**Background**

We build road barriers for car parks and private roads. Each cabinet needs a 24 V gearmotor whose crank pushes and pulls a rod to swing the spring-balanced boom. One unit must serve left-hand and right-hand barriers. We need 3,000 a year.

**Goals**

- Crank torque: 135 N m rated, also from rest, and 180 N m peak. The rated torque is 1,400 N at the rod.
- Crank speed 45°/s: half a turn in 4 s, either way.
- Hold the boom at rest without power.
- When power fails, the cabinet's key frees the crank under the rated load, with at most 200 N of pull.
- At least 500 position pulses per crank turn, with direction.

**Constraints**

- Supply: 24 V DC, 300 W rated; the cabinet's board limits current to 15 A and stops the motor electrically.
- Duty S3 40 %, −20 to +55 °C, inside an IP54 cabinet.
- Mounting: four M12 bolts on 153 × 215 mm, in a vertical plate. The crank axis is midway between the upper two and 76.5 mm below them.
- Rod: 13 mm pin hole at 96 mm radius; the rod's eye seats 150.5 mm in front of the plate.
- Key lock: it draws a 6.5 mm eye down by 11.5 mm and pushes it back. The eye is 29.5 mm left of the crank axis, 230 mm below it and 126 mm in front of the plate.
- Space with the crank hanging: 460 mm high, 210 wide, 190 deep.
- Mass at most 16 kg, so that one fitter can lift it.
- Factory cost at most €280, with tooling up to €250,000.

The maker is a medium-sized drive builder with machining, gear cutting, sheet-metal work, winding and assembly. Regional suppliers offer castings of all kinds, forgings, sintered parts, extrusions, mouldings, heat treatment, plating and electronics.

---

**What the boom asks of the crank**

The rated 135 N m at 45°/s (0.785 rad/s) is 106 W. At the 180 N m peak the rod pulls 180 / 0.096 = 1,875 N, well in front of the housing. The crank must turn half a turn to either side, so nothing may stand in its sweep. Its arm passes 7 mm in front of the gearbox's highest piece there, so the gearbox serves both hands. The rod isn't drawn: its way past the crank's horn has to be checked, and behind the arm its bolt needs a head or nut less than 7 mm high, which is lower than a standard M12 head's 7.5.

A 24 V brushed motor running at 1,520 rpm needs 1,520 / 7.5 = 203:1.

**Holding a boom without a brake**

| Choice | Taken | Alternative | Why it loses |
|---|---|---|---|
| Reduction | worm 38:1, then spur 80/15 | planetary stages | they run back under load, so a brake is needed, which the cost aim can't spare |
| | | two worm stages | at about 50 % each, 106 W out needs over 400 W in |
| | | one worm stage | about 200 teeth at module 2.5 make a 500 mm wheel |
| Motor | upright under the gearbox | lying across | motor and worm are 266 mm long; the cabinet gives 210 |
| Release | dogs on the intermediate shaft | dogs on the crank shaft | at the same radius they carry 4,400 N instead of 830 |
| Housing | die-cast aluminium | cast iron | about 3 kg of castings would become 8, and the unit would pass 16 kg |

The ratio is 38 × 80 / 15 = 202.7. The worm has one start, module 2.5 and a 40 mm pitch diameter, so its lead angle is 3.6°. Greased friction at rest, about 0.1, is an angle near 6°, so the worm locks.

The motor leans 3.4°, close to that lead angle, which lets the wheel have straight teeth. The wheel is hobbed by radial infeed with a hob of the worm's size, so its flanks wrap the thread.

**What the motor can give**

I estimate 0.138 N m per ampere, less about 0.09 N m for the motor's own friction, 48 % efficiency running and 36 % from rest.

| Case | Needed at the crank | Available |
|---|---|---|
| Running, 15 A, 2.0 N m | 180 N m | 2.0 × 202.7 × 0.48 = 195 N m |
| From rest, 15 A | 135 N m | 2.0 × 202.7 × 0.36 = 146 N m |

The rated load takes about 10.7 A, or 257 W. Four ferrite magnets of a high-coercivity grade are chosen to stand the current of short-circuit braking in the cold, which has to be tested. A wave winding lets two brushes serve the four poles.

**Carrying a rod far in front of the housing**

The crank shaft runs in a 6010 at the front and a 6205 in the rear cover, 64.5 mm apart between centres. The pin boss ends 73.5 mm in front of the 6010's centre, and I take the rod to pull 10 mm beyond that. At the peak the rod alone loads the 6010 with 1,875 × (83.5 + 64.5) / 64.5 = 4.3 kN, against a static rating of about 16 kN. It stresses the shaft most in the 32 mm gear seat: 113 N m at its shoulder, or 35 MPa of bending, before torsion and the effects of notch and keyway. Torsion adds 28 MPa; fatigue at that shoulder and keyway is still to be worked out.

The crank is held by an M8 fitted bolt with a 9 mm plain shank, through crank and shaft. Each shear plane carries 180 / 0.048 = 3,750 N, or 59 MPa. The hole is reamed through both pieces together, so the joint has hardly any play to hammer when the load reverses. The price is that they stay a pair.

**Freeing the crank by key**

The worm wheel runs loose on the intermediate shaft. A driver disc is fast on that shaft, and four fingers of a sliding dog reach through it into the wheel's hub. A spring in the shaft's bore holds the dog in with 62 N.

The key draws a slide down 11.5 mm. A 22° track in the slide's ramp pushes a rod 4.1 mm into the shaft. The dogs overlap by 2.5 mm, so they clear by 1.6, or 1.4 with the slide's play taken up.

Under the rated load, with friction of 0.1, the rod needs about 80 N for the spring plus 2 × 0.1 × 830 N of drag, less 43 N from the fingers' 3° draft: 203 N. Through the track, and with the slide's own friction, that is about 130 N at the key.

**Pieces, materials and processes**

| Pieces | Material | Process and what it asks |
|---|---|---|
| Gearbox body, cover, motor shield, end bell | aluminium A380 | die cast: even walls, draft, cored pockets; seats, joint faces and screw holes are cut |
| Output gear | 16MnCr5 | forged blank, hobbed, case-hardened |
| Crank | C45 | drop-forged, bored, zinc-plated |
| Output and motor shafts | C45 | turned, seats ground |
| Pinion shaft, worm, clutch dog | 16MnCr5 | turned, toothed or milled, case-hardened |
| Worm wheel on its hub | phosphor bronze on ductile iron | turned; the rim is hobbed |
| Clutch driver | 42CrMo4 | turned, milled, hexagon broached |
| Push rod | stainless steel 420 | turned, hardened, ground |
| Release plate, slide | DC01, S355 | laser-cut and formed in one stroke |
| Motor tube | S235 | sawn from drawn tube, bored |
| Laminations, brush terminals | M400-50A, brass | stamped |
| Brush holder, encoder disc | PBT-GF30, PA6-GF30 | injection moulded |
| Tie rods, clutch spring | C10C, spring steel | cold-headed; coiled |
| Cover gasket, cable grommet, encoder board | gasket paper, EPDM, FR4 | die-cut; moulded; etched and populated |

The cost aim settles three of these. Die casting leaves little to machine on four large pieces. A bronze rim on an iron hub saves about 0.3 kg of bronze over a solid wheel. Laser blanks spare the sheet parts a blanking die.

Bearings, seals, magnets, brushes, commutator, pins and screws are bought.

**Counting turns away from the dust**

A disc with six magnets on the motor's tail passes two Hall sensors: three pulses a motor turn, 608 a crank turn. A sensor on the crank would need that resolution in itself. The disc has its own room under the sealed rear bearing, apart from the brush dust.

Two motor leads and the encoder's lead leave through one clip and grommet in the end bell. No cable crosses a moving joint.

**Getting it together, and apart**

The output gear runs between the pinion's dog and its rear bearing and can pass neither. The two shafts are therefore meshed on the bench and lowered into the body together. The worm then screws into the wheel's throat as the motor goes up to its flange.

End shims are picked after gauging, to leave 0.1 mm of play, and the cover closes on nine M6 screws. Slide, plate and crank follow, then 0.7 kg of fluid grease.

For new brushes the end bell comes off, and the holder is changed as one.

**Check against the brief**

| Target | Verdict |
|---|---|
| 135 N m, also from rest | met running by calculation, at 10.7 A of 15; from rest not shown, with only 8 % in hand on an estimated efficiency; to be tested, and if it falls short, the winding or the current limit must change |
| 180 N m peak | not shown: 195 when running is 8 % over, again on an estimate, and needs the same test and remedy; from rest only 146 |
| 45°/s, either way | steady speed missed at the rated load, by estimate: 1,520 / 202.7 = 7.5 rpm has no margin and takes 22 of the 24 V, and 10.7 A through the hot winding's roughly 0.24 Ω takes 2.6 V more; the half turn in 4 s is missed, since starting and stopping add to it, by a time to be tested. A faster winding gives less torque per ampere, and from rest only 8 % is in hand, so I ask the buyer before the winding is settled: may the stroke take longer, or may the board give more than 15 A? |
| 24 V, 300 W rated, 15 A | met at the rated load: 257 W, 10.7 A; the peak takes about 14.1 A, or 337 W, and the buyer must say whether the supply bears that |
| Hold without power | met at rest by calculation, 3.6° of lead against about 6° of friction; to be tested under vibration |
| Key pull of 200 N | about 130 N; to be tested |
| 500 pulses | met: 608, with direction from the second sensor; after a manual release the count must be set anew, since the sensor is on the motor's side of the dogs |
| Bolts, rod and key lock | met: bolts on 153 × 215 mm, 76.5 above the axis; 13 mm hole at 96, seat at 67.5 + 83 = 150.5; 6.5 mm eye at 29.5, 230 and 126, travel 11.5; the bolt beside the worm's housing needs a socket head, on a 21 mm seat |
| 460 × 210 × 190 mm | met: 416 × 190 × 166, over the filler screw and the crank's horn |
| 16 kg | met: about 14 kg with grease |
| S3 40 %, −20 to +55 °C | to be tested; there is no fan or thermal switch, so the winding's heat has to be worked out first |
| €280, tooling €250,000 | not costed, which must be done for 3,000 a year before release; no brake, die castings, the bronze rim and laser blanks serve it |

A weak spot I accept: changing brushes means opening the motor. The worm's flanks are lapped, not ground, so their contact needs checking; that stays open, and if it is poor they must be ground.

One I don't accept: running friction is close to the worm's lead angle, so the board must stop the motor before the worm can hold. If power fails in mid-stroke, the boom could run on into someone, so before the design is released the board needs a relay whose contact closes across the motor leads when power is lost. Until then a safe stop in mid-stroke is missed. The board is the buyer's, so the relay needs the buyer's word, and two things have to be worked out. The contact must bear the motor's short-circuit current. The coil must be fed from a point that the motor can't reach: driven by the boom at 1,520 rpm, or 159 rad/s, the motor gives 0.138 × 159 = 22 V, which could pass back through the board's bridge and hold the relay open. The model doesn't have this relay yet, and it still has the winding that misses the half turn in 4 s.

design.py (build123d, millimetres) builds the pieces and their assembly, and ends with product, the parts list, where each made piece names the folder of its shop programs. Its other words: bodies: what moves as one, the first standing still; joins: how the copies of a body hold; joints: a tree, each at 0 in the pose drawn; holds_by: the pair that keeps a setting, or hand, or load; stops: copies that meet at the end of a range; couples: gears, screws, belts and cables; followers: pushed along until they touch; springs: their two ends; cables: drawn only; order: each copy with the way it comes from, and how far; show: about six seconds of the product at work; stands: false if it is held, hung or bolted down; mounted: what a wall, door or bench holds; part_of: the larger machine; yearly: how many are made in a year; spec: the ratings, loads, sizes and flows of such a product; drives: what moves each axis; tools: tool points with their payload; tolerances: datums, sizes and fits that matter, by piece. Part 1 of 3:

FILE: design.py
"""24 V gearmotor of a road barrier: a brushed motor, a self-locking worm, a dog clutch for manual release, a spur stage and a crank."""
import functools
import math

from build123d import *


def slope(angle):
    return math.tan(math.radians(angle))


def polar(radius, angle):
    return radius * math.cos(math.radians(angle)), radius * math.sin(math.radians(angle))


# The gearbox's pieces have their origin on the output axis, in the front face: X to the right, Y up, Z out of that face.
# The motor's pieces have theirs on the motor's axis, in the face of its flange: Z up toward the worm, Y to the rear.
OUTPUT_HEIGHT = 325.5
CAST_STOCK = 0.5  # a side, on cast faces that are machined
LEAD_IN = 0.5  # the chamfer at the mouth of a seat

# Gearbox body
BOX_WIDTH, BOX_HEIGHT, BOX_DEPTH, BOX_TOP = 180, 250, 71, 90
BOX_MIDDLE = BOX_TOP - BOX_HEIGHT / 2
BOX_BOTTOM = BOX_TOP - BOX_HEIGHT
BOX_CORNER, BOX_DRAFT, EDGE_ROUND, ROOT_ROUND = 3, 1.2, 0.8, 0.6
WALL = 3.5
BOSS_DRAFT = 1.5
MOUNT_X, MOUNT_LOW = 76.5, -138.5  # four M12 bolts of the cabinet, on 153 x 215
MOUNT_MOUTH = 14.5
MOUNT_CORE, MOUNT_D, MOUNT_SEAT = 12.6, 13.5, 21  # cored, and drilled to ISO 273 medium; the seat takes an ISO 4762 head on an ISO 7092 washer
MOUNTS = [(side * MOUNT_X, y) for side in (-1, 1) for y in (MOUNT_X, MOUNT_LOW)]
SCREW_OUT, SCREW_ALONG = 82, 42
SCREW_LOW = BOX_BOTTOM + BOX_TOP - SCREW_OUT
SLOT_SCREWS = [  # x, y, and the way to the outside
    *[(side * SCREW_ALONG, SCREW_OUT, 90) for side in (-1, 1)],
    *[(-SCREW_OUT, side * SCREW_ALONG, 180) for side in (-1, 1)],
    *[(SCREW_OUT, y, 0) for y in (SCREW_ALONG, -SCREW_ALONG, -117.5)],
    (-56.5, SCREW_LOW, 270),
]
SLOT_WIDTH, SLOT_LENGTH, SLOT_DRAFT = 9.4, 41, 2
SCREW_BOSS_D, COVER_THREAD_DEPTH, COVER_DRILL_DEPTH = 13, 12.2, 13.8
AUX_X, AUX_Y, AUX_D, AUX_DEPTH = 74.5, 22, 4.5, 10
AUX_HOLES = [(a * AUX_X, b * AUX_Y) for a in (-1, 1) for b in (-1, 1)]
OUTPUT_BOSS_D, WHEEL_BOSS_D, BOSS_HEIGHT, BOSS_NECK = 90.5, 105, 13, 3
WHEEL_X, WHEEL_Y = -34.5, -89
CENTRES = math.degrees(math.atan2(WHEEL_Y, WHEEL_X))
PAD_HEIGHT, PAD_TOP = 25, -57
GROOVE_WIDTH, GROOVE_FLOOR = 22.5, 20.5
TAIL_X = -47.5
POST_D, POST_FOOT = 11, 16
HOUSING_R, HOUSING_TOP, HOUSING_LEFT, HOUSING_CHAMFER = 39, -45.5, -7, 6.5
FILLER_Z, FILLER_SEAT, FILLER_SPOT, FILLER_BOSS = 13, -85.9, 12, 9.5
DOWEL_D, DOWEL_LENGTH, DOWEL_DEPTH, COVER_DOWEL_HOLE, COVER_DOWEL_DEPTH, DOWEL_IN = 4, 12, 7, 4.02, 5.5, 4.5
RIB_THICK, RIB_HEIGHT = 3, 8

# Motor flange on the body. The motor leans by the worm's lead angle, so that the wheel has straight teeth.
MOTOR_X, MOTOR_Y, MOTOR_Z, MOTOR_TILT = 31.5, -168, -18.5, 3.4
COVER_SCREWS = [*SLOT_SCREWS, (MOTOR_X, SCREW_LOW, 270)]  # one more in a blind hole behind the worm, where the grease stands
FLANGE_SIZE, FLANGE_THICK, FLANGE_CORNER, FLANGE_NECK = 108, 9.5, 8, -163.5
FLANGE_BOLTS = 44  # M6 on 88 x 88
NUT_SEAT, NUT_POCKET, NUT_POCKET_END, BOLT_SLOT = 7, 10.6, 7, 7
FLANGE_RIB, FLANGE_RIB_HEIGHT = 3, 12
SWITCH_SEAT_Z, SWITCH_SEAT = 29, [  # for the release's safety switch: a wall, a lip above and one below; left, right, low, high and height
    (-25.7, -22, -168.2, -161, 16.5), (-27.7, -24.5, -163.4, -161, 14), (-27.7, -22, -170, -167.8, 3),
]
FLANGE_THREAD_DEPTH, FLANGE_DRILL_DEPTH = 10.5, 13.5
SPIGOT_D, SPIGOT_HEIGHT, SPIGOT_LEAD_IN = 72, 8, 1
BUSH_BORE, BUSH_D, BUSH_LENGTH, BUSH_Z = 12, 16, 12, 100
JOINT_POCKETS = [(84.2, -152, 5.6, 10, 20), (73, -151, 6, 6, 4), (-84.7, 84.7, 5.4, 5.4, 20), (84.7, 84.7, 5.4, 5.4, 20)]  # x, y, width, height, depth
FLANGE_HOLLOWS = [  # x, y, length, width and depth
    (-44, 10, 48, 9, 14), (45, 8, 44, 11, 17.5), (43, 30, 17, 8.6, 17.5), (-42.5, -25.5, 12, 15, 12), (-31.5, -32.5, 10, 11, 11.5), (-23, -37.5, 6, 12, 11),
]
FRONT_POCKETS = [  # x, y, width, height, mouth and floor; they core out thick places
    (-12, -146.5, 11, 15, GROOVE_FLOOR, 0), (MOTOR_X, -58.5, 19, 18, PAD_HEIGHT, 19.5), (10.5, -45.1, 25, 6.2, PAD_HEIGHT, 3),
]
DOWELS = [(20, BOX_TOP - DOWEL_IN), (DOWEL_IN - BOX_WIDTH / 2, -118)]

# Rear cover
GASKET_THICK, COVER_BACK, COVER_FLANGE = 0.5, -83, 5
COVER_FACE = -BOX_DEPTH - GASKET_THICK
REAR_POCKETS = [  # they core out thick places
    (-78.5, -152.5, 16, 8), (77.5, -152.5, 18, 8), (MOTOR_X - FLANGE_BOLTS, -154, 7, 6), (-85, 85, 4.6, 4.6), (85, 85, 4.6, 4.6),
]
NOTCH_WIDTH, NOTCH_ROUND, COVER_DRAFT, M6_HOLE, M5_HOLE = 20.5, 2.5, 2.5, 6.6, 5.5

# Bearings and seals: bore, outside, width
B6010, B6205, B6004, B6203, B6201 = (50, 80, 16), (25, 52, 15), (20, 42, 12), (17, 40, 12), (12, 32, 10)
OUTPUT_SEAL, MOTOR_SEAL = (50, 72, 8), (17, 30, 7)
OUTPUT_BEARING_Z, PINION_BEARING_Z = 2, 10  # the shoulders in the body, which locate both shafts
OUTPUT_REAR_Z, PINION_REAR_Z = -78, -79  # the backs of the bearings in the cover
OUTPUT_SEAL_Z, SHAFT_HOLE = 10.3, 48.8
SEAL_LEAD_IN, SEAL_RELIEF = 0.8, 0.2  # a lip's track is under size, so that the bearing passes over it without touching
MOTOR_WAVE = (26.4, 31.6, 0.4, 1.6)  # the wave washer: bore, outside, sheet and fitted height
SHIM, END_PLAY = 1, 0.1  # the end shims of output and pinion are picked from 0.5 to 1.5, in steps of 0.1, to leave this play with the cover tight
BEARING_PRESS, TAIL_PRESS = 0.012, 0.008  # k5 on the shafts; the outer rings have standing loads, and slide into H7 seats

# Gearing: 38 x 80 / 15 = 202.7 to 1
PRESSURE_ANGLE = 20
WORM_MODULE, WORM_PITCH_D, WHEEL_TEETH, WHEEL_SHIFT, WORM_BACKLASH = 2.5, 40, 38, -0.6, 0.12
SPUR_MODULE, PINION_TEETH, GEAR_TEETH, PINION_SHIFT, GEAR_SHIFT, SPUR_BACKLASH = 2, 15, 80, 0.5, -0.27, 0.1
WORM_LEAD = round(math.pi * WORM_MODULE / math.cos(math.radians(MOTOR_TILT)), 2)
WORM_TIP_D, WORM_ROOT_D = WORM_PITCH_D + 2 * WORM_MODULE, WORM_PITCH_D - 2.5 * WORM_MODULE
WORM_ROOT_GAP = WORM_LEAD / 2 + WORM_BACKLASH - 2.5 * WORM_MODULE * math.tan(math.radians(PRESSURE_ANGLE))
WORM_CENTRES, WORM_MESH_Z = MOTOR_X - WHEEL_X, (WHEEL_Y - MOTOR_Y) / math.cos(math.radians(MOTOR_TILT))
WORM_BORE, WORM_HUB_D, WORM_FOOT, WORM_START, WORM_END, WORM_PIN_Z = 15, 28, 45, 61, 97, 53
WORM_PIN_D, WORM_PIN_L, WORM_PIN_WALL, WORM_PIN_CHAMFER, WORM_PIN_SLOT = 5, 28, 1, 1, 0.6  # ISO 8752

# Output shaft and gear
SHAFT_D, SHAFT_END, SHAFT_PLAY = 48, 56, 0.04
GEAR_BORE, GEAR_PRESS, GEAR_HUB_D, GEAR_HUB_FRONT = 32, 0.04, 52, -24
GEAR_HUB_BACK = OUTPUT_REAR_Z + B6205[2] + SHIM
GEAR_FRONT, GEAR_BACK, GEAR_WEB, GEAR_RIM_D = -42, -62, 7, 141
KEY_WIDTH, KEY_HEIGHT, KEY_LENGTH, KEY_IN_SHAFT, KEY_IN_HUB = 10, 8, 32, 5, 3.3  # DIN 6885 A
KEY_Z = (GEAR_HUB_FRONT + GEAR_HUB_BACK) / 2
OUTPUT_GROOVE_D, OUTPUT_GROOVE_WIDTH = 47, 2.15  # DIN 471

# Crank
CRANK_RADIUS, CRANK_ANGLE = 96, -5
CRANK_BACK, CRANK_PARTING, ARM_BACK = 24, 46, 40
CRANK_SIDE, CRANK_CROWN, CRANK_ROUND, CRANK_HUB_R = 35.5, 37, 1.2, 32.6
CRANK_FRONT_DRAFT, CRANK_BACK_DRAFT = 7, 3.5
HORN_END, HORN_TIP_R, HORN_DRAFT = 82.5, 31, 9
HORN_SIDE = [(15, 20), (21, 40)]
HUB_SIDE = [(18, 31), (CRANK_SIDE, 12), (CRANK_SIDE, -11.5)]
ARM_ROOT, ARM_TIP = (25.5, -20), (17, -110)
PIN_BOSS_D, PIN_BOSS_END, PIN_HOLE = 27, 67.5, 13
CRANK_BOLT_Z, CRANK_SPOT_D, CRANK_SPOT_X, LOCK_WASHER = 38.5, 17, 34, 2.5
CRANK_BOLT_HOLE, CRANK_BOLT_L, CRANK_BOLT_THREAD, CRANK_NUT_X = 9, 80, 13.5, 33  # a DIN 610 fitted bolt: its plain k6 shank fills both shear planes

# Pinion shaft, worm wheel and clutch
WHEEL_MIDDLE = round(MOTOR_Z + (WHEEL_Y - MOTOR_Y) * slope(MOTOR_TILT), 1)  # level with the worm's axis
WHEEL_FACE, WHEEL_D, WHEEL_SEAT_D, WHEEL_PLAY, WHEEL_LIP_D, WHEEL_LIP = 16, 99, 72, 0.06, 48, 3
WHEEL_FRONT, WHEEL_BACK = WHEEL_MIDDLE + WHEEL_FACE / 2, WHEEL_MIDDLE - WHEEL_FACE / 2
WHEEL_SCREWS = [polar(31, 90 * k) for k in range(4)]  # M5; they carry the torque, and the seat only centres the rim
HUB_BORE, HUB_FRONT, HUB_BACK, HUB_NOSE_D, HUB_PLAY, RUNNING_PLAY = 23, -3.1, -19.2, 32, 0.1, 0.06
# The dog's fingers reach through the driver, which is fast on the shaft, into the hub: all that slides under load does so at their radius
DOG_BORE, DOG_D, DOG_INSIDE, DOG_COUNT, DOG_FLANGE, DOG_HUB_D, DOG_BACK = 26, 70, 52, 4, 4, 36, -36
DOG_HEIGHT, DOG_OVERLAP, DOG_GAP, DOG_DRAFT = 3, 2.5, 0.3, 3
DOG_GAP_ANGLE, DOG_GAP_FLOOR, DOG_GAP_ROUND = 45.2, 21, 4.2
DRIVER_THICK, DRIVER_FLATS, DRIVER_PLAY = 5, 24, 0.06  # the flats carry the torque; they are not ground after hardening, so retaining compound fills the play
DRIVER_FRONT = HUB_BACK - HUB_PLAY
DRIVER_BACK, HUB_CREST = DRIVER_FRONT - DRIVER_THICK, DRIVER_FRONT + DOG_GAP
DOG_FACE, DOG_TIP = DRIVER_BACK - DOG_GAP, HUB_CREST + DOG_OVERLAP
CROSS_PIN_D, CROSS_PIN_L, CROSS_PIN_WALL, CROSS_PIN_CHAMFER, CROSS_PIN_SLOT, CROSS_PIN_Z = 4, 35, 0.8, 0.75, 0.5, -32  # ISO 8752; it only pushes
CLUTCH_SLOT_WIDTH, CLUTCH_SLOT_LENGTH, CLUTCH_SLOT_Z = 4.6, 9.6, CROSS_PIN_Z - 2
PINION_FRONT, PINION_BACK = -41, -63
ROD_D, ROD_BORE, ROD_BORE_END, ROD_TAIL, ROD_NOSE = 10, 10.2, -63.5, -36, 4.7
ROD_GROOVE_D, ROD_GROOVE_WIDTH, ROD_GROOVE_Z, ROD_CORD = 7.5, 2.1, 17.3, 1.5
SPRING_D, SPRING_WIRE, SPRING_COILS, SPRING_FREE = 9.4, 1.3, 12, 41  # 62 N engaged, 80 N released; the dogs' draft pushes out with 58 N at most

# Release plate and slide, across from the wheel's axis
PLATE_THICK, PLATE_WIDTH, PLATE_TOP, PLATE_CHAMFER = 3, 55, -47.5, 6
PLATE_STEP, PLATE_NARROW = -149.5, 39
PLATE_JOG_Y, PLATE_JOG, PLATE_END = -187.5, 9, -217
PLATE_HOLE, PLATE_HOLE_D, PLATE_SCREW_HOLE = (-2.5, -209.5), 5, 4.6
PLATE_SCREWS = [(a * 18.5, WHEEL_Y + b * 34) for a in (-1, 1) for b in (-1, 1)]
PLATE_THREAD_DEPTH, PLATE_DRILL_DEPTH = 8.5, 11  # M4
BRIDGE_WIDTH, BRIDGE_RISE, BRIDGE_START, BRIDGE_END, RAMP_LENGTH = 23.2, 4, -77.5, -115.5, 15
STOP_PIN_D, STOP_PIN_LENGTH, STOP_PIN_Y, STOP_SLOT, RELEASE_TRAVEL = 5, 8, -99.5, 5.4, 11.5
SLIDE_WIDTH, SLIDE_THICK, SLIDE_BACK, SLIDE_TOP = 22, 4, 20.8, -53
SLIDE_FOOT, SLIDE_FOOT_END, FOOT_HOLE, FOOT_HOLE_D = -230, 52, (5, 43), 6.5
SLIDE_RAMP, SLIDE_CREST_END = -78.2, -102.3  # the cabinet's key lock draws the slide down and pushes it back
TRACK_TOE, TRACK_ANGLE, TRACK_R, TRACK_LENGTH = -78, 22, 5, 11.5  # the push rod's round track, milled into the back of the ramp
CLUTCH_STROKE = round((TRACK_TOE - WHEEL_Y) * slope(TRACK_ANGLE) - ROD_NOSE * (1 / math.cos(math.radians(TRACK_ANGLE)) - 1), 2)
ROD_TIP = SLIDE_BACK + CLUTCH_STROKE

# Motor
SHIELD_CORNER, TIE_BOSS, SKIRT_D = 10, 8.5, 108
SHIELD_FLANGE, TUBE_TOP, TUBE_BOTTOM, BELL_BOTTOM = 5.5, -15, -129.5, -154.5
TUBE_D, TUBE_EDGE = 110, 0.4
TUBE_WALL, TUBE_BORE, REGISTER, REGISTER_PLAY = 3.5, 104, 4, 0.06
TIE_CIRCLE, TIE_TURN, TIE_SHANK, TIE_HEAD_D, TIE_HEAD = 118, -12, 4.5, 8.5, 3
TIE_LENGTH, TIE_THREAD, TIE_HOLE = 139, 10, 5.5
FRONT_BEARING_Z, MOTOR_SEAL_Z, SHIELD_BOSS_END, SHIELD_THROAT, SHIELD_WEB = -4, 0.7, -22, 27, 4.5
SHIELD_GROOVE_D, SHIELD_GROOVE_WIDTH = 42.5, 1.85  # DIN 472
ARMATURE_GROOVE_D, ARMATURE_GROOVE_WIDTH = 16.2, 1.1  # DIN 471
SPIGOT_GROOVE_D, SPIGOT_GROOVE_WIDTH, SPIGOT_GROOVE_Z, SPIGOT_CORD = 69, 2.7, 4.4, 2
BELL_D, EAR_R, EAR_THICK, EAR_ANGLE = 109.6, 5.7, 10.5, 55
BELL_RIB_Y, BELL_RIB_THICK, BELL_RIB_END = 10, 3.2, 58.2
ENTRY_FACE, ENTRY_SIZE, ENTRY_HOLE, ENTRY_PITCH, ENTRY_SMALL = 56.5, 25, 12, 18, 2.5
ENTRY_Z = (TUBE_BOTTOM + BELL_BOTTOM) / 2
ENTRY_WALL, ENTRY_SMALL_DEPTH = 8, 4
GROMMET_D, GROMMET_TIP_D, GROMMET_HEIGHT, GROMMET_BORE = 19, 11, 4.5, 7.4
BELL_FLOOR, BELL_INSIDE, BELL_RELIEF, BELL_BOSS_TOP, BELL_WEB = -151.5, 99, 26, -128, 2.5
REAR_BEARING_Z = BELL_BOSS_TOP - B6201[2]  # it stays on the shaft, and its outer ring floats on the wave washer
BELL_SEAT = REAR_BEARING_Z - MOTOR_WAVE[3]
DRAIN_D, DRAIN_AT = 3, polar(42, -90 - TIE_TURN)  # at the lowest place of the leaning bell
CORE_D, CORE_BORE, CORE_PRESS, CORE_TOP, LAMINATION, LAMINATIONS = 80, 20, 0.06, -45, 0.5, 80
CORE_BOTTOM = CORE_TOP - LAMINATIONS * LAMINATION
SLOTS, TOOTH_WIDTH, SLOT_FOOT, SLOT_HEAD, SLOT_MOUTH = 21, 4.6, 23, 38.3, 2.2
MAGNET_BORE, MAGNET_ARC, MAGNET_LENGTH, MAGNET_BOTTOM, POLES, GLUE_GAP = 81.6, 72, 48, -89, 4, 0.05
MAGNET_SHIFT = 2  # degrees, in pairs: the gaps are 22 and 14 by turns
COMMUTATOR_D, COMMUTATOR_BORE, COMMUTATOR_PRESS, COMMUTATOR_TOP, COMMUTATOR_BOTTOM, RISER_D, RISER = 36, 16, 0.08, -99, -126, 44, 5
BRUSH_THICK, BRUSH_WIDTH, BRUSH_LENGTH, BRUSH_FITTED, BRUSH_CAP, BRUSH_CAP_THICK = 6.5, 13.5, 16, 26.6, 1.5, 0.6
BRUSH_Z, BRUSH_ANGLES = -115, (-45, 45)  # a wave winding needs two brushes for four poles
BRUSH_OUT = round(math.sqrt(COMMUTATOR_D**2 - BRUSH_THICK**2) / 2 + BRUSH_FITTED, 2)
HOLDER_Z, HOLDER_WALL, HOLDER_D, HOLDER_HOLE, HOLDER_SCREW_R, HOLDER_SCREWS = TUBE_BOTTOM + REGISTER, 2.7, 97, 38, 43, (0, 115, -115)
HOLD_BACK_R, HOLD_BACK_D, HOLDER_WINDOW = 21.7, 2.2, 9  # holes for two 2 mm pins in front of the brushes, and one for the driver of the clip's screw
FINGER_R, FINGER_THICK, FINGER_WIDTH, FINGER_END = 45, 3, 17, MAGNET_BOTTOM + 4  # it fits only a wide gap of the magnets, and so sets timing and polarity
TAB_THICK, TAB_BLADE, TAB_HEAD, TAB_BELOW, TAB_EYE, TAB_DETENT, TAB_DETENT_AT = 0.8, 6.3, 8, 8.3, 2.5, 1.65, 4  # the blade is a DIN 46244 tab
FLAG_WIDTH, FLAG_THICK, FLAG_LENGTH, FLAG_BARREL, FLAG_OFFSET = 7.6, 2.6, 8, 4, 1  # the leads' push-on receptacles
CLIP_D, CLIP_WIDTH, CLIP_THICK, CLIP_LINER, CLIP_LINER_WIDTH, CLIP_HOLE, CLIP_OFFSET, CLIP_X = 6, 12, 0.8, 1.5, 14.4, 5.3, 11.5, -38  # a P-clip on the leads
CLIP_LOOP, CLIP_LEGS = CLIP_D / 2 + CLIP_LINER + CLIP_THICK, 2 * CLIP_THICK + 0.2
CLIP_POST, CLIP_THREAD_DEPTH, CLIP_DRILL_DEPTH = (CLIP_X, -CLIP_OFFSET, ENTRY_Z + CLIP_LOOP - CLIP_LEGS), 8.6, 10.2  # M5
CAPACITOR, CAPACITOR_X = (7, 18, 11), 29
# The encoder has a room of its own under the sealed rear bearing, away from the brushes' dust
ROOM_X, ROOM_D, ROOM_WALL, ROOM_CEILING = 8, 45, 4, BELL_SEAT - BELL_WEB
END_CAP_D, END_CAP_WIDTH, END_CAP_WALL, ROOM_HOLE_D, ROOM_HOLE_Z = 47, 4, 1.2, 3.5, ENTRY_Z - 4.1
DISC_D, DISC_BORE, DISC_PRESS, DISC_Z, DISC_THICK, DISC_HUB_D = 24, 8, 0.08, -144.1, 3.2, 13
SENSE_R, SENSE_MAGNETS, SENSE_MAGNET_D, SENSE_MAGNET_THICK = 8, 6, 5, 2
BOARD_Z, BOARD_THICK, BOARD_SCREW_D, BOARD_POST_TOP = DISC_Z - 1, 1.6, 3.2, -137  # its back is toward the disc, and its parts hang down
BOARD_OUTLINE = [(-6, -15.5), (0, -19.5), (16, -19.5), (27, -8.5), (27, 8.5), (16, 19.5), (0, 19.5), (-6, 15.5)]
BOARD_SCREWS, SOCKET_X = [polar(HOLD_BACK_R, angle) for angle in BRUSH_ANGLES], 9  # the pins that hold the brushes back pass through these screws' holes

GEARBOX = Location(Plane((0, 0, OUTPUT_HEIGHT), x_dir=(1, 0, 0), z_dir=(0, -1, 0)))
MOTOR_SEAT = Location((MOTOR_X, MOTOR_Y, MOTOR_Z), (MOTOR_TILT - 90, 0, 0))  # the motor's origin in the gearbox
ON_FLOOR = (Align.CENTER, Align.CENTER, Align.MIN)
HANGING = (Align.CENTER, Align.CENTER, Align.MAX)


def level(z):
    return Plane.XY.offset(z)


def level_faces(shape, z):
    return shape.faces().filter_by(Plane.XY).filter_by_position(Axis.Z, z - 0.01, z + 0.01)


def outline(points, plane=Plane.XY):
    """A face through points (u, v); a third number rounds that corner."""
    with BuildSketch(plane) as sketch:
        with BuildLine():
            FilletPolyline(*[p[:2] for p in points], radius=[p[2] if len(p) > 2 else 0 for p in points], close=True)
        make_face()
    return sketch.sketch


def section(points):
    """The half section (radius, z) of a round piece."""
    return outline(points, Plane.XZ)


def drafted(sketch, height, angle):
    """A level sketch extruded along Z; its sides lean in by the draft angle, or out if that is negative."""
    solids = []
    for face in sketch.faces():
        prism = Solid.extrude(face, (0, 0, height))
        sides = [f for f in prism.faces() if f.bounding_box().size.Z > abs(height) / 2]
        solids.append(prism.draft(sides, Plane(face.center(), z_dir=(0, 0, math.copysign(1, height))), angle))
    return Compound(solids)


def cored_pocket(x, y, width, height, mouth, depth, draft):
    """A pocket with round corners that takes the weight out of a thick place of a casting."""
    with BuildSketch(level(mouth)) as pocket:
        with Locations((x, y)):
            RectangleRounded(width, height, min(3, min(width, height) / 2 - 0.2))
    return drafted(pocket.sketch, depth, draft)


def drilled_hole(d, depth):
    """A hole from z = 0 down, with the drill's point below its depth."""
    with BuildPart() as hole:
        revolve(section([(0, 0), (d / 2, 0), (d / 2, -depth), (0, -depth - d / 2 * slope(20))]), Axis.Z)
    return hole.part


def blind_hole(size, core, finished, drilled):
    """A hole from z = 0 down: tapped or reamed to its size, and drilled a little further."""
    with BuildPart() as hole:
        add(drilled_hole(core, drilled))
        Cylinder(size / 2, finished, align=HANGING)
    return hole.part


def strip_side(middle, thick, radius, side):
    """One face of a bent strip, as corners (y, z, radius) beside its middle line."""
    ways = [math.atan2(b[1] - a[1], b[0] - a[0]) for a, b in zip(middle, middle[1:])]
    corners = []
    for k, (y, z) in enumerate(middle):
        before, after = ways[max(k - 1, 0)], ways[min(k, len(ways) - 1)]
        turn = (after - before + math.pi) % math.tau - math.pi
        out, way = side * thick / 2 / math.cos(turn / 2), before + turn / 2
        corner = (y - out * math.sin(way), z + out * math.cos(way))
        corners.append((*corner, radius if turn * side > 0 else radius + thick) if turn else corner)
    return corners


def strip(middle, thick, radius):
    return outline(strip_side(middle, thick, radius, 1) + strip_side(middle, thick, radius, -1)[::-1], Plane.YZ)


def tip_diameter(module, teeth, shift):
    return module * (teeth + 2 + 2 * shift)


def involute(module, teeth, shift, backlash, tip, angle=PRESSURE_ANGLE):
    """The radius of the root, and points up a flank as (radius, degrees from the tooth's middle)."""
    alpha, pitch = math.radians(angle), module * teeth / 2
    base, root = pitch * math.cos(alpha), pitch + (shift - 1.25) * module
    foot, width = max(base, root + 0.38 * module), math.pi * module / 2 + 2 * shift * module * math.tan(alpha) - backlash

    def half(radius):
        lean = math.acos(base / radius)
        return math.degrees(width / 2 / pitch + math.tan(alpha) - alpha - math.tan(lean) + lean)

    return root, [(radius, half(radius)) for radius in (foot + (tip - foot) * (k / 4) ** 1.5 for k in range(5))]


def toothed(module, teeth, shift, backlash, z):
    """The outline of an involute wheel, with a tooth on +X."""
    tip, step, edges = tip_diameter(module, teeth, shift) / 2, 360 / teeth, []
    root, flank = involute(module, teeth, shift, backlash, tip)
    foot, foot_half = flank[0]
    for at in (k * step for k in range(teeth)):
        rising, falling = [polar(r, at - half) for r, half in flank], [polar(r, at + half) for r, half in flank[::-1]]
        edges += [Edge.make_spline([Vector(p) for p in rising]), Edge.make_three_point_arc(rising[-1], polar(tip, at), falling[0]), Edge.make_spline([Vector(p) for p in falling])]
        edges.append(Edge.make_three_point_arc(falling[-1], polar(root, at + step / 2), polar(foot, at + step - foot_half)))
    return Pos(0, 0, z) * Face(Wire(edges))


# ---------------------------------------------------------------- gearbox castings


def edge_slots(screws, z, width):
    """A slot from each of these screws out through the wall."""
    with BuildSketch(level(z)) as slots:
        for x, y, way in screws:
            with Locations(Location((x, y), way)), Locations((10, 0)):
                SlotCenterToCenter(20, width)
    return slots.sketch


def box_inside():
    """The corners round the inside of the joint face, past the bosses of bolts, screws and dowels."""
    side, floor, root = BOX_WIDTH / 2 - WALL, BOX_BOTTOM + WALL, 2.2
    tube, boss, dowel = MOUNT_CORE / 2 + WALL, SCREW_BOSS_D / 2, DOWEL_IN - 0.3
    inner, low, screw = MOUNT_X - tube, MOUNT_LOW + tube, SCREW_OUT - boss
    (_, right_y, _), (low_x, low_y, _) = SLOT_SCREWS[-2:]
    (top_x, top_y), (left_x, left_y) = DOWELS

    def bump(at, half, wall, crest):
        crown = min(abs(half) - 0.5, abs(crest - wall) - root - 0.2)
        return [(at - half, wall, root), (at - half, crest, crown), (at + half, crest, crown), (at + half, wall, root)]

    def upright(points):
        return [(x, y, r) for y, x, r in points]

    return [
        (-side, low, root), (-inner, low, 9), (-inner, low_y + boss, root), (low_x + boss, low_y + boss, 6), (low_x + boss, floor, root),
        *bump(MOTOR_X - FLANGE_BOLTS, boss, floor, floor + 8.5), *bump(MOTOR_X, boss, floor, low_y + boss), (inner, floor, root), (inner, low, 9), (side, low, root),
        *upright(bump(right_y, boss, side, screw) + bump(-SCREW_ALONG, boss, side, screw) + bump(SCREW_ALONG, boss, side, screw)),
        (side, inner, root), (inner, inner, 9), (inner, side, root),
        *bump(SCREW_ALONG, -boss, side, screw), *bump(top_x, -dowel, side, top_y - dowel), *bump(-SCREW_ALONG, -boss, side, screw),
        (-inner, side, root), (-inner, inner, 9), (-side, inner, root),
        *upright(bump(SCREW_ALONG, -boss, -side, -screw) + bump(-SCREW_ALONG, -boss, -side, -screw) + bump(left_y, -dowel, -side, left_x + dowel)),
    ]


def sharp(sketch, vertex):
    """Whether two edges of the sketch meet at an angle in this vertex."""
    ways = [e % (0 if (e @ 0 - Vector(vertex)).length < 1e-4 else 1) for e in sketch.edges() if min((e @ t - Vector(vertex)).length for t in (0, 1)) < 1e-4]
    return len(ways) == 2 and abs(ways[0].dot(ways[1])) < 0.98


def creased(part, edge):
    """Whether two faces of the part meet at an angle along this edge."""
    normals = [face.normal_at(edge @ 0.5) for face in part.faces() if any(edge.is_same(e) for e in face.edges())]
    return len(normals) == 2 and normals[0].dot(normals[1]) < 0.98


def worm_housing(inset):
    """The round over the worm, outside (inset 0) or inside."""
    radius, top = HOUSING_R - inset, HOUSING_TOP - inset
    left, foot = HOUSING_LEFT + inset, BOX_BOTTOM + 2 + inset if inset else FLANGE_NECK
    right = MOUNT_X - MOUNT_SEAT / 2 - inset if inset else MOTOR_X + HOUSING_R + 2  # a full wall stays behind the mounting bolt's seat
    with BuildPart() as housing:
        extrude(outline([(left, foot), (right, foot), (right, top), (left + HOUSING_CHAMFER, top), (left, top - 11)], level(-WALL - 1)), amount=PAD_HEIGHT + WALL + 2, dir=(0, 0, 1), taper=1)
        with BuildSketch(Plane.XZ):
            with Locations((MOTOR_X, PAD_HEIGHT - HOUSING_R)):
                Circle(radius)
                Rectangle(2 * radius, 2 * radius, align=(Align.MAX, Align.CENTER))
        extrude(amount=BOX_HEIGHT, mode=Mode.INTERSECT)
    return housing.part


def flange_outline():
    half = FLANGE_SIZE / 2
    return outline([(-half, -half), (half, -half, FLANGE_CORNER), (half + 1.2, half), (-half - 1.2, half)])


def motor_flange():
    """The body's flange, in the motor's coordinates."""
    half, rib = FLANGE_SIZE / 2, FLANGE_BOLTS - NUT_POCKET / 2 + 0.4
    with BuildPart() as flange:
        add(drafted(flange_outline(), FLANGE_THICK, -1))
        for side in (-1, 1):  # a rib beside each nut
            with BuildPart():
                with BuildSketch(Plane.YZ.offset(side * rib)):
                    add(outline([(-half, 5), (-10, 5), (-10, FLANGE_RIB_HEIGHT), (-half, FLANGE_RIB_HEIGHT, 2.4)]))
                extrude(amount=2 * FLANGE_RIB, both=True)
                plan = [(rib - FLANGE_RIB - 0.6, -half), (rib - 0.7, -half), (rib, -10), (rib - FLANGE_RIB - 1.3, -10)]
                extrude(outline([(side * x, y) for x, y in plan]), amount=FLANGE_RIB_HEIGHT, dir=(0, 0, 1), mode=Mode.INTERSECT)
    return flange.part


def nut_pockets():
    """Two slots for the motor's front screws, open to the front, with the nuts' pockets above them."""
    with BuildPart() as pockets:
        for width, back, z0, z1 in ((BOLT_SLOT, BOLT_SLOT / 2, -1, NUT_SEAT), (NUT_POCKET, NUT_POCKET_END, NUT_SEAT, FLANGE_RIB_HEIGHT + 2)):
            half, mouth = width / 2, width / 2 + 20 * slope(BOSS_DRAFT)
            with BuildSketch(level(z0)):
                with Locations((-FLANGE_BOLTS, -FLANGE_BOLTS), (FLANGE_BOLTS, -FLANGE_BOLTS)):
                    add(outline([(-mouth, -20), (mouth, -20), (half, back, half - 0.1), (-half, back, half - 0.1)]))
            extrude(amount=z1 - z0)
    return pockets.part


@functools.cache
def body_outside():
    with BuildPart() as body:
        with BuildSketch(level(-BOX_DEPTH)):
            with Locations((0, BOX_MIDDLE)):
                RectangleRounded(BOX_WIDTH, BOX_HEIGHT, BOX_CORNER)
        extrude(amount=BOX_DEPTH, taper=BOX_DRAFT)
        # slots that core out the bosses of the cover's screws
        add(drafted(edge_slots(SLOT_SCREWS, 0, SLOT_WIDTH), -SLOT_LENGTH, SLOT_DRAFT), mode=Mode.SUBTRACT)
        fillet([e for e in body.edges() if e.bounding_box().min.Z > -SLOT_LENGTH - 0.1 and creased(body.part, e)], EDGE_ROUND)
        # the two merged bosses; above the pad they are cut down, but for two posts
        with BuildPart() as raised:
            with BuildSketch() as bosses:
                Circle(OUTPUT_BOSS_D / 2)
                with Locations((WHEEL_X, WHEEL_Y)):
                    Circle(WHEEL_BOSS_D / 2)
                fillet([v for v in bosses.vertices() if sharp(bosses, v)], BOSS_NECK)
            extrude(amount=PAD_HEIGHT, taper=BOSS_DRAFT)
            above = outline([(BOSS_HEIGHT, PAD_TOP + 0.3), (BOSS_HEIGHT, BOX_TOP), (PAD_HEIGHT, BOX_TOP), (PAD_HEIGHT, PAD_TOP)], Plane.ZY)
            extrude(above, amount=BOX_WIDTH, both=True, mode=Mode.SUBTRACT)
            for x, y in PLATE_SCREWS[1::2]:
                post = [(WHEEL_X + x - POST_FOOT / 2 - 1, PAD_TOP - 2), (WHEEL_X + x + POST_FOOT / 2 + 1, PAD_TOP - 2), (WHEEL_X + x, y + POST_D + 2, POST_D / 2)]
                extrude(outline(post, level(BOSS_HEIGHT)), amount=PAD_HEIGHT - BOSS_HEIGHT, taper=BOSS_DRAFT)
            fillet([e for e in raised.edges() if e.bounding_box().min.Z > BOSS_HEIGHT - 0.1], EDGE_ROUND)
        fillet(level_faces(body, 0)[0].inner_wires()[0].edges(), ROOT_ROUND)
        # the tail that carries the slide down to the lower edge
        with BuildSketch():
            with Locations((TAIL_X, BOX_BOTTOM + 2.4)):
                Rectangle(HOUSING_LEFT - TAIL_X + 5, 30, align=Align.MIN)
        extrude(amount=GROOVE_FLOOR, taper=BOSS_DRAFT)
        # the slide's groove, and the one across it
        with BuildSketch(level(GROOVE_FLOOR), mode=Mode.PRIVATE) as grooves:
            with Locations((WHEEL_X, WHEEL_Y)):
                Rectangle(GROOVE_WIDTH, WHEEL_BOSS_D + 10)
                Rectangle(WHEEL_BOSS_D, GROOVE_WIDTH, align=(Align.MAX, Align.CENTER))
        add(drafted(grooves.sketch, 5, -2), mode=Mode.SUBTRACT)
        add(worm_housing(0))
        with BuildPart():  # the neck between the leaning flange and the box and its tail
            add(MOTOR_SEAT * drafted(flange_outline(), FLANGE_THICK + 5, -1))
            behind = [(TAIL_X, -BOX_DEPTH), (BOX_WIDTH, -BOX_DEPTH), (BOX_WIDTH, 0), (0, 0), (0, GROOVE_FLOOR), (TAIL_X, GROOVE_FLOOR)]
            extrude(outline(behind, Plane.XZ), amount=BOX_HEIGHT, both=True, mode=Mode.INTERSECT)
        with BuildSketch():  # a web between the output's boss and the worm's housing
            with Locations((8, HOUSING_TOP + 2)):
                Rectangle(22, 7)
        extrude(amount=WALL, taper=BOSS_DRAFT)
        for x, y, width, height, mouth, floor in FRONT_POCKETS:
            add(cored_pocket(x, y, width, height, mouth, floor - mouth, 2), mode=Mode.SUBTRACT)
        add(MOTOR_SEAT * motor_flange())
        add(MOTOR_SEAT * nut_pockets(), mode=Mode.SUBTRACT)
        for left, right, low, high, height in SWITCH_SEAT:
            extrude(outline([(left, low), (right, low), (right, high), (left, high)], level(SWITCH_SEAT_Z)), amount=height, dir=(0, 0, 1), taper=1)
        split(bisect_by=level(-BOX_DEPTH))
        with Locations(*[(x, y, -BOX_DEPTH) for x, y in MOUNTS]):
            Cone(MOUNT_CORE / 2, MOUNT_MOUTH / 2, BOX_DEPTH, align=ON_FLOOR, mode=Mode.SUBTRACT)
        with Locations(*AUX_HOLES):
            Cone(AUX_D / 2 - 0.4, AUX_D / 2, AUX_DEPTH, align=HANGING, mode=Mode.SUBTRACT)
        fillet([e for e in body.edges(Select.LAST) if e.bounding_box().min.Z > -0.1], ROOT_ROUND)
    return body.part


def cast_seat(steps, angle=1):
    """The half section of a cored bore, from steps (diameter, mouth, floor): a little under size at each mouth, with draft."""
    points = []
    for d, mouth, floor in steps:
        points += [(d / 2 - 0.2, mouth), (d / 2 - 0.2 - abs(floor - mouth) * slope(angle), floor)]
    return section([(0, steps[0][1]), *points, (0, steps[-1][2])])


@functools.cache
def body_room():
    """The inside as cast."""
    pad_floor, output_mouth, pinion_mouth = GROOVE_FLOOR - 3, OUTPUT_BEARING_Z - B6010[2], PINION_BEARING_Z - B6004[2]
    with BuildPart() as room:
        add(drafted(outline(box_inside(), level(-BOX_DEPTH)), BOX_DEPTH - WALL, BOX_DRAFT))
        fillet(level_faces(room, -WALL).edges(), ROOT_ROUND)
        with Locations((WHEEL_X, WHEEL_Y, -WALL)):
            with BuildPart(mode=Mode.PRIVATE) as dome:
                Cone(WHEEL_BOSS_D / 2 - WALL, WHEEL_BOSS_D / 2 - WALL - 0.6, pad_floor + WALL, align=ON_FLOOR)
                step = PAD_TOP - WALL - WHEEL_Y
                above = outline([(BOSS_HEIGHT, step, 1.5), (BOSS_HEIGHT, BOX_TOP), (PAD_HEIGHT, BOX_TOP), (PAD_HEIGHT, step - 0.5)], Plane.ZY)
                extrude(above, amount=BOX_WIDTH, both=True, mode=Mode.SUBTRACT)
                fillet(dome.faces().sort_by(Axis.Z)[-1].edges(), ROOT_ROUND)
            add(dome.part)
        add(worm_housing(WALL))
        with BuildSketch(level(PAD_HEIGHT), mode=Mode.PRIVATE) as shadow:  # the core can't reach what lies in line with the blind screw's boss
            with Locations((MOTOR_X, SCREW_LOW)):
                RectangleRounded(SCREW_BOSS_D + 9, SCREW_BOSS_D + 4, 2)
        add(drafted(shadow.sketch, -PAD_HEIGHT, BOX_DRAFT), mode=Mode.SUBTRACT)
        with BuildSketch(level(-WALL), mode=Mode.PRIVATE) as neck:  # between the two bosses
            with PolarLocations(OUTPUT_BOSS_D / 2 + 2, 1, CENTRES):
                RectangleRounded(16, 27, 2)
        add(drafted(neck.sketch, BOSS_HEIGHT - 0.4, 2))
        with BuildSketch(level(-WALL)):  # under the tail
            with Locations((TAIL_X + WALL, BOX_BOTTOM + 6.2)):
                Rectangle(MOTOR_X - FLANGE_BOLTS - TAIL_X - WALL - 9, 25, align=Align.MIN)
        extrude(amount=pad_floor + WALL - 0.5, taper=BOSS_DRAFT)
        # ribs from the output bearing's boss to the walls
        for angle, length in ((0, BOX_TOP), (45, 100), (90, BOX_TOP), (135, 100), (180, BOX_TOP)):
            with BuildSketch(level(-WALL), mode=Mode.PRIVATE) as rib:
                Rectangle(length, RIB_THICK + 0.5, rotation=angle, align=(Align.MIN, Align.CENTER))
            add(drafted(rib.sketch, -RIB_HEIGHT, 3), mode=Mode.SUBTRACT)
        # bosses: the two bearings, blind holes, the filler
        with Locations((0, 0, output_mouth)):
            Cone(B6010[1] / 2 + 4, B6010[1] / 2 + 5, BOSS_HEIGHT - output_mouth, align=ON_FLOOR, mode=Mode.SUBTRACT)
        with Locations((WHEEL_X, WHEEL_Y, pinion_mouth)):
            Cone(B6004[1] / 2 + WALL, B6004[1] / 2 + WALL + 0.7, GROOVE_FLOOR - pinion_mouth, align=ON_FLOOR, mode=Mode.SUBTRACT)
        with Locations(*[(x, y, -AUX_DEPTH - 3) for x, y in AUX_HOLES]):
            Cone(4.8, 5.4, AUX_DEPTH + 3, align=ON_FLOOR, mode=Mode.SUBTRACT)
        with Locations(*[(WHEEL_X + x, y, PAD_HEIGHT - PLATE_DRILL_DEPTH - 4) for x, y in PLATE_SCREWS[::2]]):
            Cone(4.4, 5, PLATE_DRILL_DEPTH, align=ON_FLOOR, mode=Mode.SUBTRACT)
        with BuildSketch(level(GROOVE_FLOOR), mode=Mode.PRIVATE) as filler:
            with Locations((FILLER_SEAT, WHEEL_Y)):
                RectangleRounded(2 * FILLER_BOSS, 13, 2)
        add(drafted(filler.sketch, FILLER_Z - 6 - GROOVE_FLOOR, 3), mode=Mode.SUBTRACT)
        # the shelf and block that hold the worm's tip
        for width, top, foot, back in ((58, HOUSING_TOP - 0.5, HOUSING_TOP - 7, -14), (BUSH_D + 11, HOUSING_TOP - 0.2, MOTOR_Y + BUSH_Z - 3, -25.5)):
            with BuildSketch(level(PAD_HEIGHT), mode=Mode.PRIVATE) as shelf:
                with Locations((MOTOR_X, top)):
                    RectangleRounded(width, top - foot, 2, align=(Align.CENTER, Align.MAX))
            add(drafted(shelf.sketch, back - PAD_HEIGHT, BOX_DRAFT), mode=Mode.SUBTRACT)
        for x, y, width, height, depth in JOINT_POCKETS:
            add(cored_pocket(x, y, width, height, -BOX_DEPTH, depth, 2))
        # cored seats
        revolve(cast_seat([(B6010[1], output_mouth, OUTPUT_BEARING_Z - CAST_STOCK), (OUTPUT_SEAL[1], OUTPUT_BEARING_Z - CAST_STOCK, OUTPUT_SEAL_Z - CAST_STOCK), (SHAFT_HOLE, OUTPUT_SEAL_Z - CAST_STOCK, BOSS_HEIGHT)]), Axis.Z)
        with Locations((WHEEL_X, WHEEL_Y)):
            with BuildPart(mode=Mode.PRIVATE) as seat:
                revolve(cast_seat([(B6004[1], pinion_mouth, PINION_BEARING_Z - CAST_STOCK), (B6004[1] - 6, PINION_BEARING_Z - CAST_STOCK, pad_floor)], 2), Axis.Z)
                with Locations((0, 0, PINION_BEARING_Z + 1)):
                    Cone(ROD_D / 2 + 3, ROD_D / 2 + 3.4, pad_floor - PINION_BEARING_Z, align=ON_FLOOR, mode=Mode.SUBTRACT)
            add(seat.part)
    return room.part


@functools.cache
def worm_tunnel():
    """What the die's slide cores out from below. The slide draws straight down, whereas the motor leans."""
    mouth, top, sleeve = SPIGOT_D / 2 - 0.4, BUSH_Z + BUSH_LENGTH + 5, BUSH_D / 2 + WALL

    def upright(height):
        return Location((MOTOR_X, MOTOR_Y, MOTOR_Z + height * slope(MOTOR_TILT)), (-90, 0, 0))

    with BuildPart() as cone:
        revolve(section([(0, -3), (mouth, -3), (mouth - top * slope(1), top, 2), (0, top)]), Axis.Z)
    with BuildPart() as tube:  # the sleeve for the bush
        revolve(section([(sleeve + 0.6, top + 1), (sleeve, BUSH_Z - 2), (BUSH_D / 2 - 0.5, BUSH_Z - 2), (BUSH_D / 2 - 1, top + 1)]), Axis.Z)
    with BuildPart() as hollows:  # in the flange
        with BuildSketch(level(-1)) as pockets:
            with Locations((0, -1)):
                Rectangle(FLANGE_SIZE - 8, FLANGE_SIZE - 10)
            Circle(SPIGOT_D / 2 + 4.5, mode=Mode.SUBTRACT)
            with GridLocations(2 * FLANGE_BOLTS + 10, 2 * FLANGE_BOLTS + 10, 2, 2):
                RectangleRounded(27, 27, 8, mode=Mode.SUBTRACT)
            fillet([v for v in pockets.vertices() if sharp(pockets, v)], 2)
        extrude(amount=6, taper=6)
        for x, y, length, width, depth in FLANGE_HOLLOWS:
            add(cored_pocket(x, y, width, length, -1, depth + 1, 4))
    with BuildPart() as tunnel:
        add(upright(SPIGOT_HEIGHT / 2) * cone.part)
        add(split(upright(BUSH_Z + BUSH_LENGTH / 2) * tube.part, Plane(MOTOR_SEAT).offset(BUSH_Z), mode=Mode.PRIVATE), mode=Mode.SUBTRACT)
        add(MOTOR_SEAT * hollows.part)
        with BuildSketch(Plane.ZX.offset(BOX_BOTTOM - 1)):  # under the lower left bolt
            with Locations((-BOX_DEPTH / 2, 1 - MOUNT_X)):
                RectangleRounded(BOX_DEPTH - 2 * WALL, 21, 3)
        extrude(amount=11, taper=3)
    return tunnel.part

def make_gearbox_body():
    output_mouth, pinion_mouth = OUTPUT_BEARING_Z - B6010[2], PINION_BEARING_Z - B6004[2]
    with BuildPart() as body:
        add(body_outside())
        add(body_room(), mode=Mode.SUBTRACT)
        add(worm_tunnel(), mode=Mode.SUBTRACT)
        # seats of the output bearing and its seal
        add(bored([(B6010[1], output_mouth, OUTPUT_BEARING_Z)]), mode=Mode.SUBTRACT)
        add(bored([(OUTPUT_SEAL[1], OUTPUT_BEARING_Z, OUTPUT_SEAL_Z), (SHAFT_HOLE, OUTPUT_SEAL_Z, BOSS_HEIGHT + 1)], SEAL_LEAD_IN), mode=Mode.SUBTRACT)
        with Locations(*MOUNTS):
            Cylinder(MOUNT_D / 2, BOX_DEPTH, align=HANGING, mode=Mode.SUBTRACT)
        with Locations((MOUNT_X, MOUNT_LOW)):  # the bolt's seat is cut into the foot of the worm's housing
            Cylinder(MOUNT_SEAT / 2, PAD_HEIGHT, align=ON_FLOOR, mode=Mode.SUBTRACT)
        with Locations((WHEEL_X, WHEEL_Y)):  # the pinion's bearing and the push rod
            add(bored([(B6004[1], pinion_mouth, PINION_BEARING_Z)]), mode=Mode.SUBTRACT)
            add(bored([(ROD_D, PINION_BEARING_Z + 1, PAD_HEIGHT)]), mode=Mode.SUBTRACT)
        with Locations(MOTOR_SEAT):  # the motor's spigot, the bush at the worm's tip and the rear screws
            add(bored([(SPIGOT_D, 0, SPIGOT_HEIGHT + 1)], SPIGOT_LEAD_IN), mode=Mode.SUBTRACT)
            add(bored([(BUSH_D, BUSH_Z, BUSH_Z + BUSH_LENGTH)]), mode=Mode.SUBTRACT)
            with Locations(*[Location((side * FLANGE_BOLTS, FLANGE_BOLTS, 0), (180, 0, 0)) for side in (-1, 1)]):
                add(blind_hole(6, 5, FLANGE_THREAD_DEPTH, FLANGE_DRILL_DEPTH), mode=Mode.SUBTRACT)
        with Locations(*[Location((x, y, -BOX_DEPTH), (180, 0, 0)) for x, y, _ in SLOT_SCREWS]):
            CounterBoreHole(5 / 2, 6 / 2, COVER_THREAD_DEPTH, BOX_DEPTH - SLOT_LENGTH)  # M6, drilled through into the slot
        with Locations(Location((MOTOR_X, SCREW_LOW, -BOX_DEPTH), (180, 0, 0))):
            add(blind_hole(6, 5, COVER_THREAD_DEPTH, COVER_DRILL_DEPTH), mode=Mode.SUBTRACT)
        with Locations(*[Location((x, y, -BOX_DEPTH), (180, 0, 0)) for x, y in DOWELS]):
            add(blind_hole(DOWEL_D, DOWEL_D - 0.2, DOWEL_DEPTH, DOWEL_DEPTH + 1), mode=Mode.SUBTRACT)
        with Locations(*[(WHEEL_X + x, y, PAD_HEIGHT) for x, y in PLATE_SCREWS]):
            add(blind_hole(4, 3.3, PLATE_THREAD_DEPTH, PLATE_DRILL_DEPTH), mode=Mode.SUBTRACT)
        with Locations(Location((FILLER_SEAT, WHEEL_Y, FILLER_Z), (0, -90, 0))):  # the grease filler
            Cylinder(FILLER_SPOT / 2, 3, align=ON_FLOOR, mode=Mode.SUBTRACT)
            Cylinder(3, FILLER_BOSS + 2, align=HANGING, mode=Mode.SUBTRACT)
    return body.part


def bored(steps, lead=LEAD_IN):
    """A stepped bore from steps (diameter, mouth, floor), with a lead-in at its first mouth."""
    d, mouth, floor = steps[0]
    points = [(0, mouth), (d / 2 + lead, mouth), (d / 2, mouth + math.copysign(lead, floor - mouth)), (d / 2, floor)]
    for d, mouth, floor in steps[1:]:
        points += [(d / 2, mouth), (d / 2, floor)]
    with BuildPart() as bore:
        revolve(section([*points, (0, floor)]), Axis.Z)
    return bore.part


OUTPUT_FLOOR, PINION_FLOOR = OUTPUT_REAR_Z - END_PLAY - SHIM, PINION_REAR_Z - END_PLAY - SHIM
REAR_SEATS = [((0, 0), B6205[1], OUTPUT_REAR_Z + B6205[2], OUTPUT_FLOOR), ((WHEEL_X, WHEEL_Y), B6004[1], PINION_REAR_Z + B6004[2], PINION_FLOOR)]  # place, diameter, mouth and floor


@functools.cache
def cover_casting():
    parting, floor = COVER_FACE - COVER_FLANGE, COVER_BACK + WALL
    with BuildPart() as cover:
        with BuildSketch(level(parting)) as widest:
            with Locations((0, BOX_MIDDLE)):
                RectangleRounded(BOX_WIDTH + 0.5, BOX_HEIGHT + 0.5, BOX_CORNER)
        extrude(amount=COVER_FLANGE, taper=COVER_DRAFT)
        with BuildSketch(mode=Mode.PRIVATE) as notched:
            add(widest.sketch_local)
            add(edge_slots(COVER_SCREWS, 0, NOTCH_WIDTH), mode=Mode.SUBTRACT)
            fillet([v for v in notched.vertices() if sharp(notched, v)], NOTCH_ROUND)
        add(drafted(level(parting) * notched.sketch, COVER_BACK - parting, COVER_DRAFT))
        fillet(cover.faces().sort_by(Axis.Z)[0].edges(), EDGE_ROUND)
        # the tray inside, its ribs and the bearings' bosses
        with BuildPart(mode=Mode.SUBTRACT) as tray:
            add(drafted(outline(box_inside(), level(COVER_FACE)), floor - COVER_FACE, 4))
            fillet(level_faces(tray, floor).edges(), ROOT_ROUND)
            extrude(edge_slots(COVER_SCREWS, floor, NOTCH_WIDTH + 7), amount=parting + 3 - floor, taper=4, mode=Mode.SUBTRACT)
            for (x, y), *_ in REAR_SEATS:
                for angle in (0, 90) if x else (0, 45, 90, 135):
                    with BuildSketch(level(floor)):
                        with Locations((x, y)):
                            Rectangle(2 * BOX_HEIGHT if x or angle % 90 == 0 else 205, RIB_THICK + 0.5, rotation=angle)
                    extrude(amount=5, taper=4, mode=Mode.SUBTRACT)
        for (x, y), d, mouth, bottom in REAR_SEATS:
            with Locations((x, y, floor)):
                Cone(d / 2 + WALL + 0.8, d / 2 + WALL, mouth - floor, align=ON_FLOOR)
            with BuildPart(mode=Mode.PRIVATE) as seat:
                revolve(cast_seat([(d, mouth, bottom + CAST_STOCK)], 1.5), Axis.Z)
            with Locations((x, y)):
                add(seat.part, mode=Mode.SUBTRACT)
        for x, y, width, height in REAR_POCKETS:
            add(cored_pocket(x, y, width, height, COVER_BACK, 6, 4), mode=Mode.SUBTRACT)
        with Locations(*[(x, y, COVER_BACK) for x, y in MOUNTS]):
            Cone(MOUNT_D / 2 + 0.6, MOUNT_D / 2 + 0.1, COVER_FACE - COVER_BACK, align=ON_FLOOR, mode=Mode.SUBTRACT)
    return cover.part


def make_rear_cover():
    with BuildPart() as cover:
        add(cover_casting())
        for place, *seat in REAR_SEATS:
            with Locations(place):
                add(bored([seat]), mode=Mode.SUBTRACT)
        with Locations(*[(x, y, COVER_FACE) for x, y, _ in COVER_SCREWS]):
            Cylinder(M6_HOLE / 2, COVER_FLANGE, align=HANGING, mode=Mode.SUBTRACT)
        with Locations(*[(x, y, COVER_FACE) for x, y in DOWELS]):
            add(blind_hole(COVER_DOWEL_HOLE, DOWEL_D - 0.2, COVER_DOWEL_DEPTH, COVER_DOWEL_DEPTH + 1), mode=Mode.SUBTRACT)
    return cover.part


GASKET_HOLES = [([p[:2] for p in COVER_SCREWS], M6_HOLE), (MOUNTS, MOUNT_D + 0.4), (DOWELS, DOWEL_D + 0.3)]


def make_cover_gasket():
    with BuildPart() as gasket:
        with BuildSketch():
            with Locations((0, BOX_MIDDLE)):
                RectangleRounded(BOX_WIDTH, BOX_HEIGHT, BOX_CORNER)
            add(outline(box_inside()), mode=Mode.SUBTRACT)
            for places, d in GASKET_HOLES:
                with Locations(*places):
                    Circle(d / 2, mode=Mode.SUBTRACT)
        extrude(amount=GASKET_THICK)
    return gasket.part


# ---------------------------------------------------------------- output shaft, gear and crank


def output_shaft_profile(stock=0):
    """Its outside from the front to the rear, with stock on the ground seats."""
    end, seat, gear, rear = [d / 2 + stock for d in (SHAFT_D - SHAFT_PLAY, B6010[0] + BEARING_PRESS, GEAR_BORE, B6205[0] + BEARING_PRESS)]
    groove, tail = OUTPUT_BEARING_Z - B6010[2], OUTPUT_REAR_Z + 0.5
    return [
        (0, SHAFT_END), (end - 0.6, SHAFT_END), (end, SHAFT_END - 0.6), (end, OUTPUT_SEAL_Z - 0.5), (seat, OUTPUT_SEAL_Z - 3.5),
        (seat, groove), (OUTPUT_GROOVE_D / 2, groove), (OUTPUT_GROOVE_D / 2, groove - OUTPUT_GROOVE_WIDTH), (seat, groove - OUTPUT_GROOVE_WIDTH),
        (seat, GEAR_HUB_FRONT + 1), (seat - 1, GEAR_HUB_FRONT), (gear, GEAR_HUB_FRONT), (gear, GEAR_HUB_BACK + 0.5), (gear - 0.5, GEAR_HUB_BACK),
        (rear, GEAR_HUB_BACK), (rear, tail + 1), (rear - 1, tail), (0, tail),
    ]


def make_output_shaft():
    with BuildPart() as shaft:
        revolve(section(output_shaft_profile()), Axis.Z)
        with BuildSketch(level(OUTPUT_BEARING_Z)):  # the seal's track
            Circle(B6010[0])
            Circle((OUTPUT_SEAL[0] - SEAL_RELIEF) / 2, mode=Mode.SUBTRACT)
        extrude(amount=OUTPUT_SEAL[2], mode=Mode.SUBTRACT)
        with BuildSketch(Plane.ZX.offset(GEAR_BORE / 2 - KEY_IN_SHAFT)):
            with Locations((KEY_Z, 0)):
                SlotOverall(KEY_LENGTH, KEY_WIDTH)
        extrude(amount=KEY_IN_SHAFT, mode=Mode.SUBTRACT)
        with Locations(Location((0, 0, CRANK_BOLT_Z), (0, 90, 0))):
            Cylinder(CRANK_BOLT_HOLE / 2, SHAFT_D, mode=Mode.SUBTRACT)
    return shaft.part


def gear_recess(face, way):
    """The forged hollow between hub and rim, from one side: its corners from the hub to the rim."""
    web = (GEAR_FRONT + GEAR_BACK + way * GEAR_WEB) / 2
    rim = GEAR_FRONT if way > 0 else GEAR_BACK
    return [(GEAR_HUB_D / 2, face), (GEAR_HUB_D / 2 + abs(face - web) * slope(6), web, 4), (GEAR_RIM_D / 2 - abs(rim - web) * slope(8), web, 4), (GEAR_RIM_D / 2, rim)]


def make_output_gear():
    bore, out = (GEAR_BORE - GEAR_PRESS) / 2, tip_diameter(SPUR_MODULE, GEAR_TEETH, GEAR_SHIFT) / 2 + 1
    front, back = gear_recess(GEAR_HUB_FRONT, 1), gear_recess(GEAR_HUB_BACK, -1)
    with BuildPart() as gear:
        revolve(section([(bore, GEAR_HUB_FRONT - 1), (bore + 1, GEAR_HUB_FRONT), *front, (out, GEAR_FRONT), (out, GEAR_BACK), *back[::-1], (bore, GEAR_HUB_BACK)]), Axis.Z)
        extrude(toothed(SPUR_MODULE, GEAR_TEETH, GEAR_SHIFT, SPUR_BACKLASH, GEAR_HUB_BACK - 1), amount=GEAR_HUB_FRONT - GEAR_HUB_BACK + 2, dir=(0, 0, 1), mode=Mode.INTERSECT)
        Box(GEAR_BORE / 2 + KEY_IN_HUB, KEY_WIDTH, 2 * BOX_DEPTH, align=(Align.MIN, Align.CENTER, Align.CENTER), mode=Mode.SUBTRACT)
    return gear.part


def both_sides(points):
    return [*points, *[(-p[0], *p[1:]) for p in points[::-1]]]
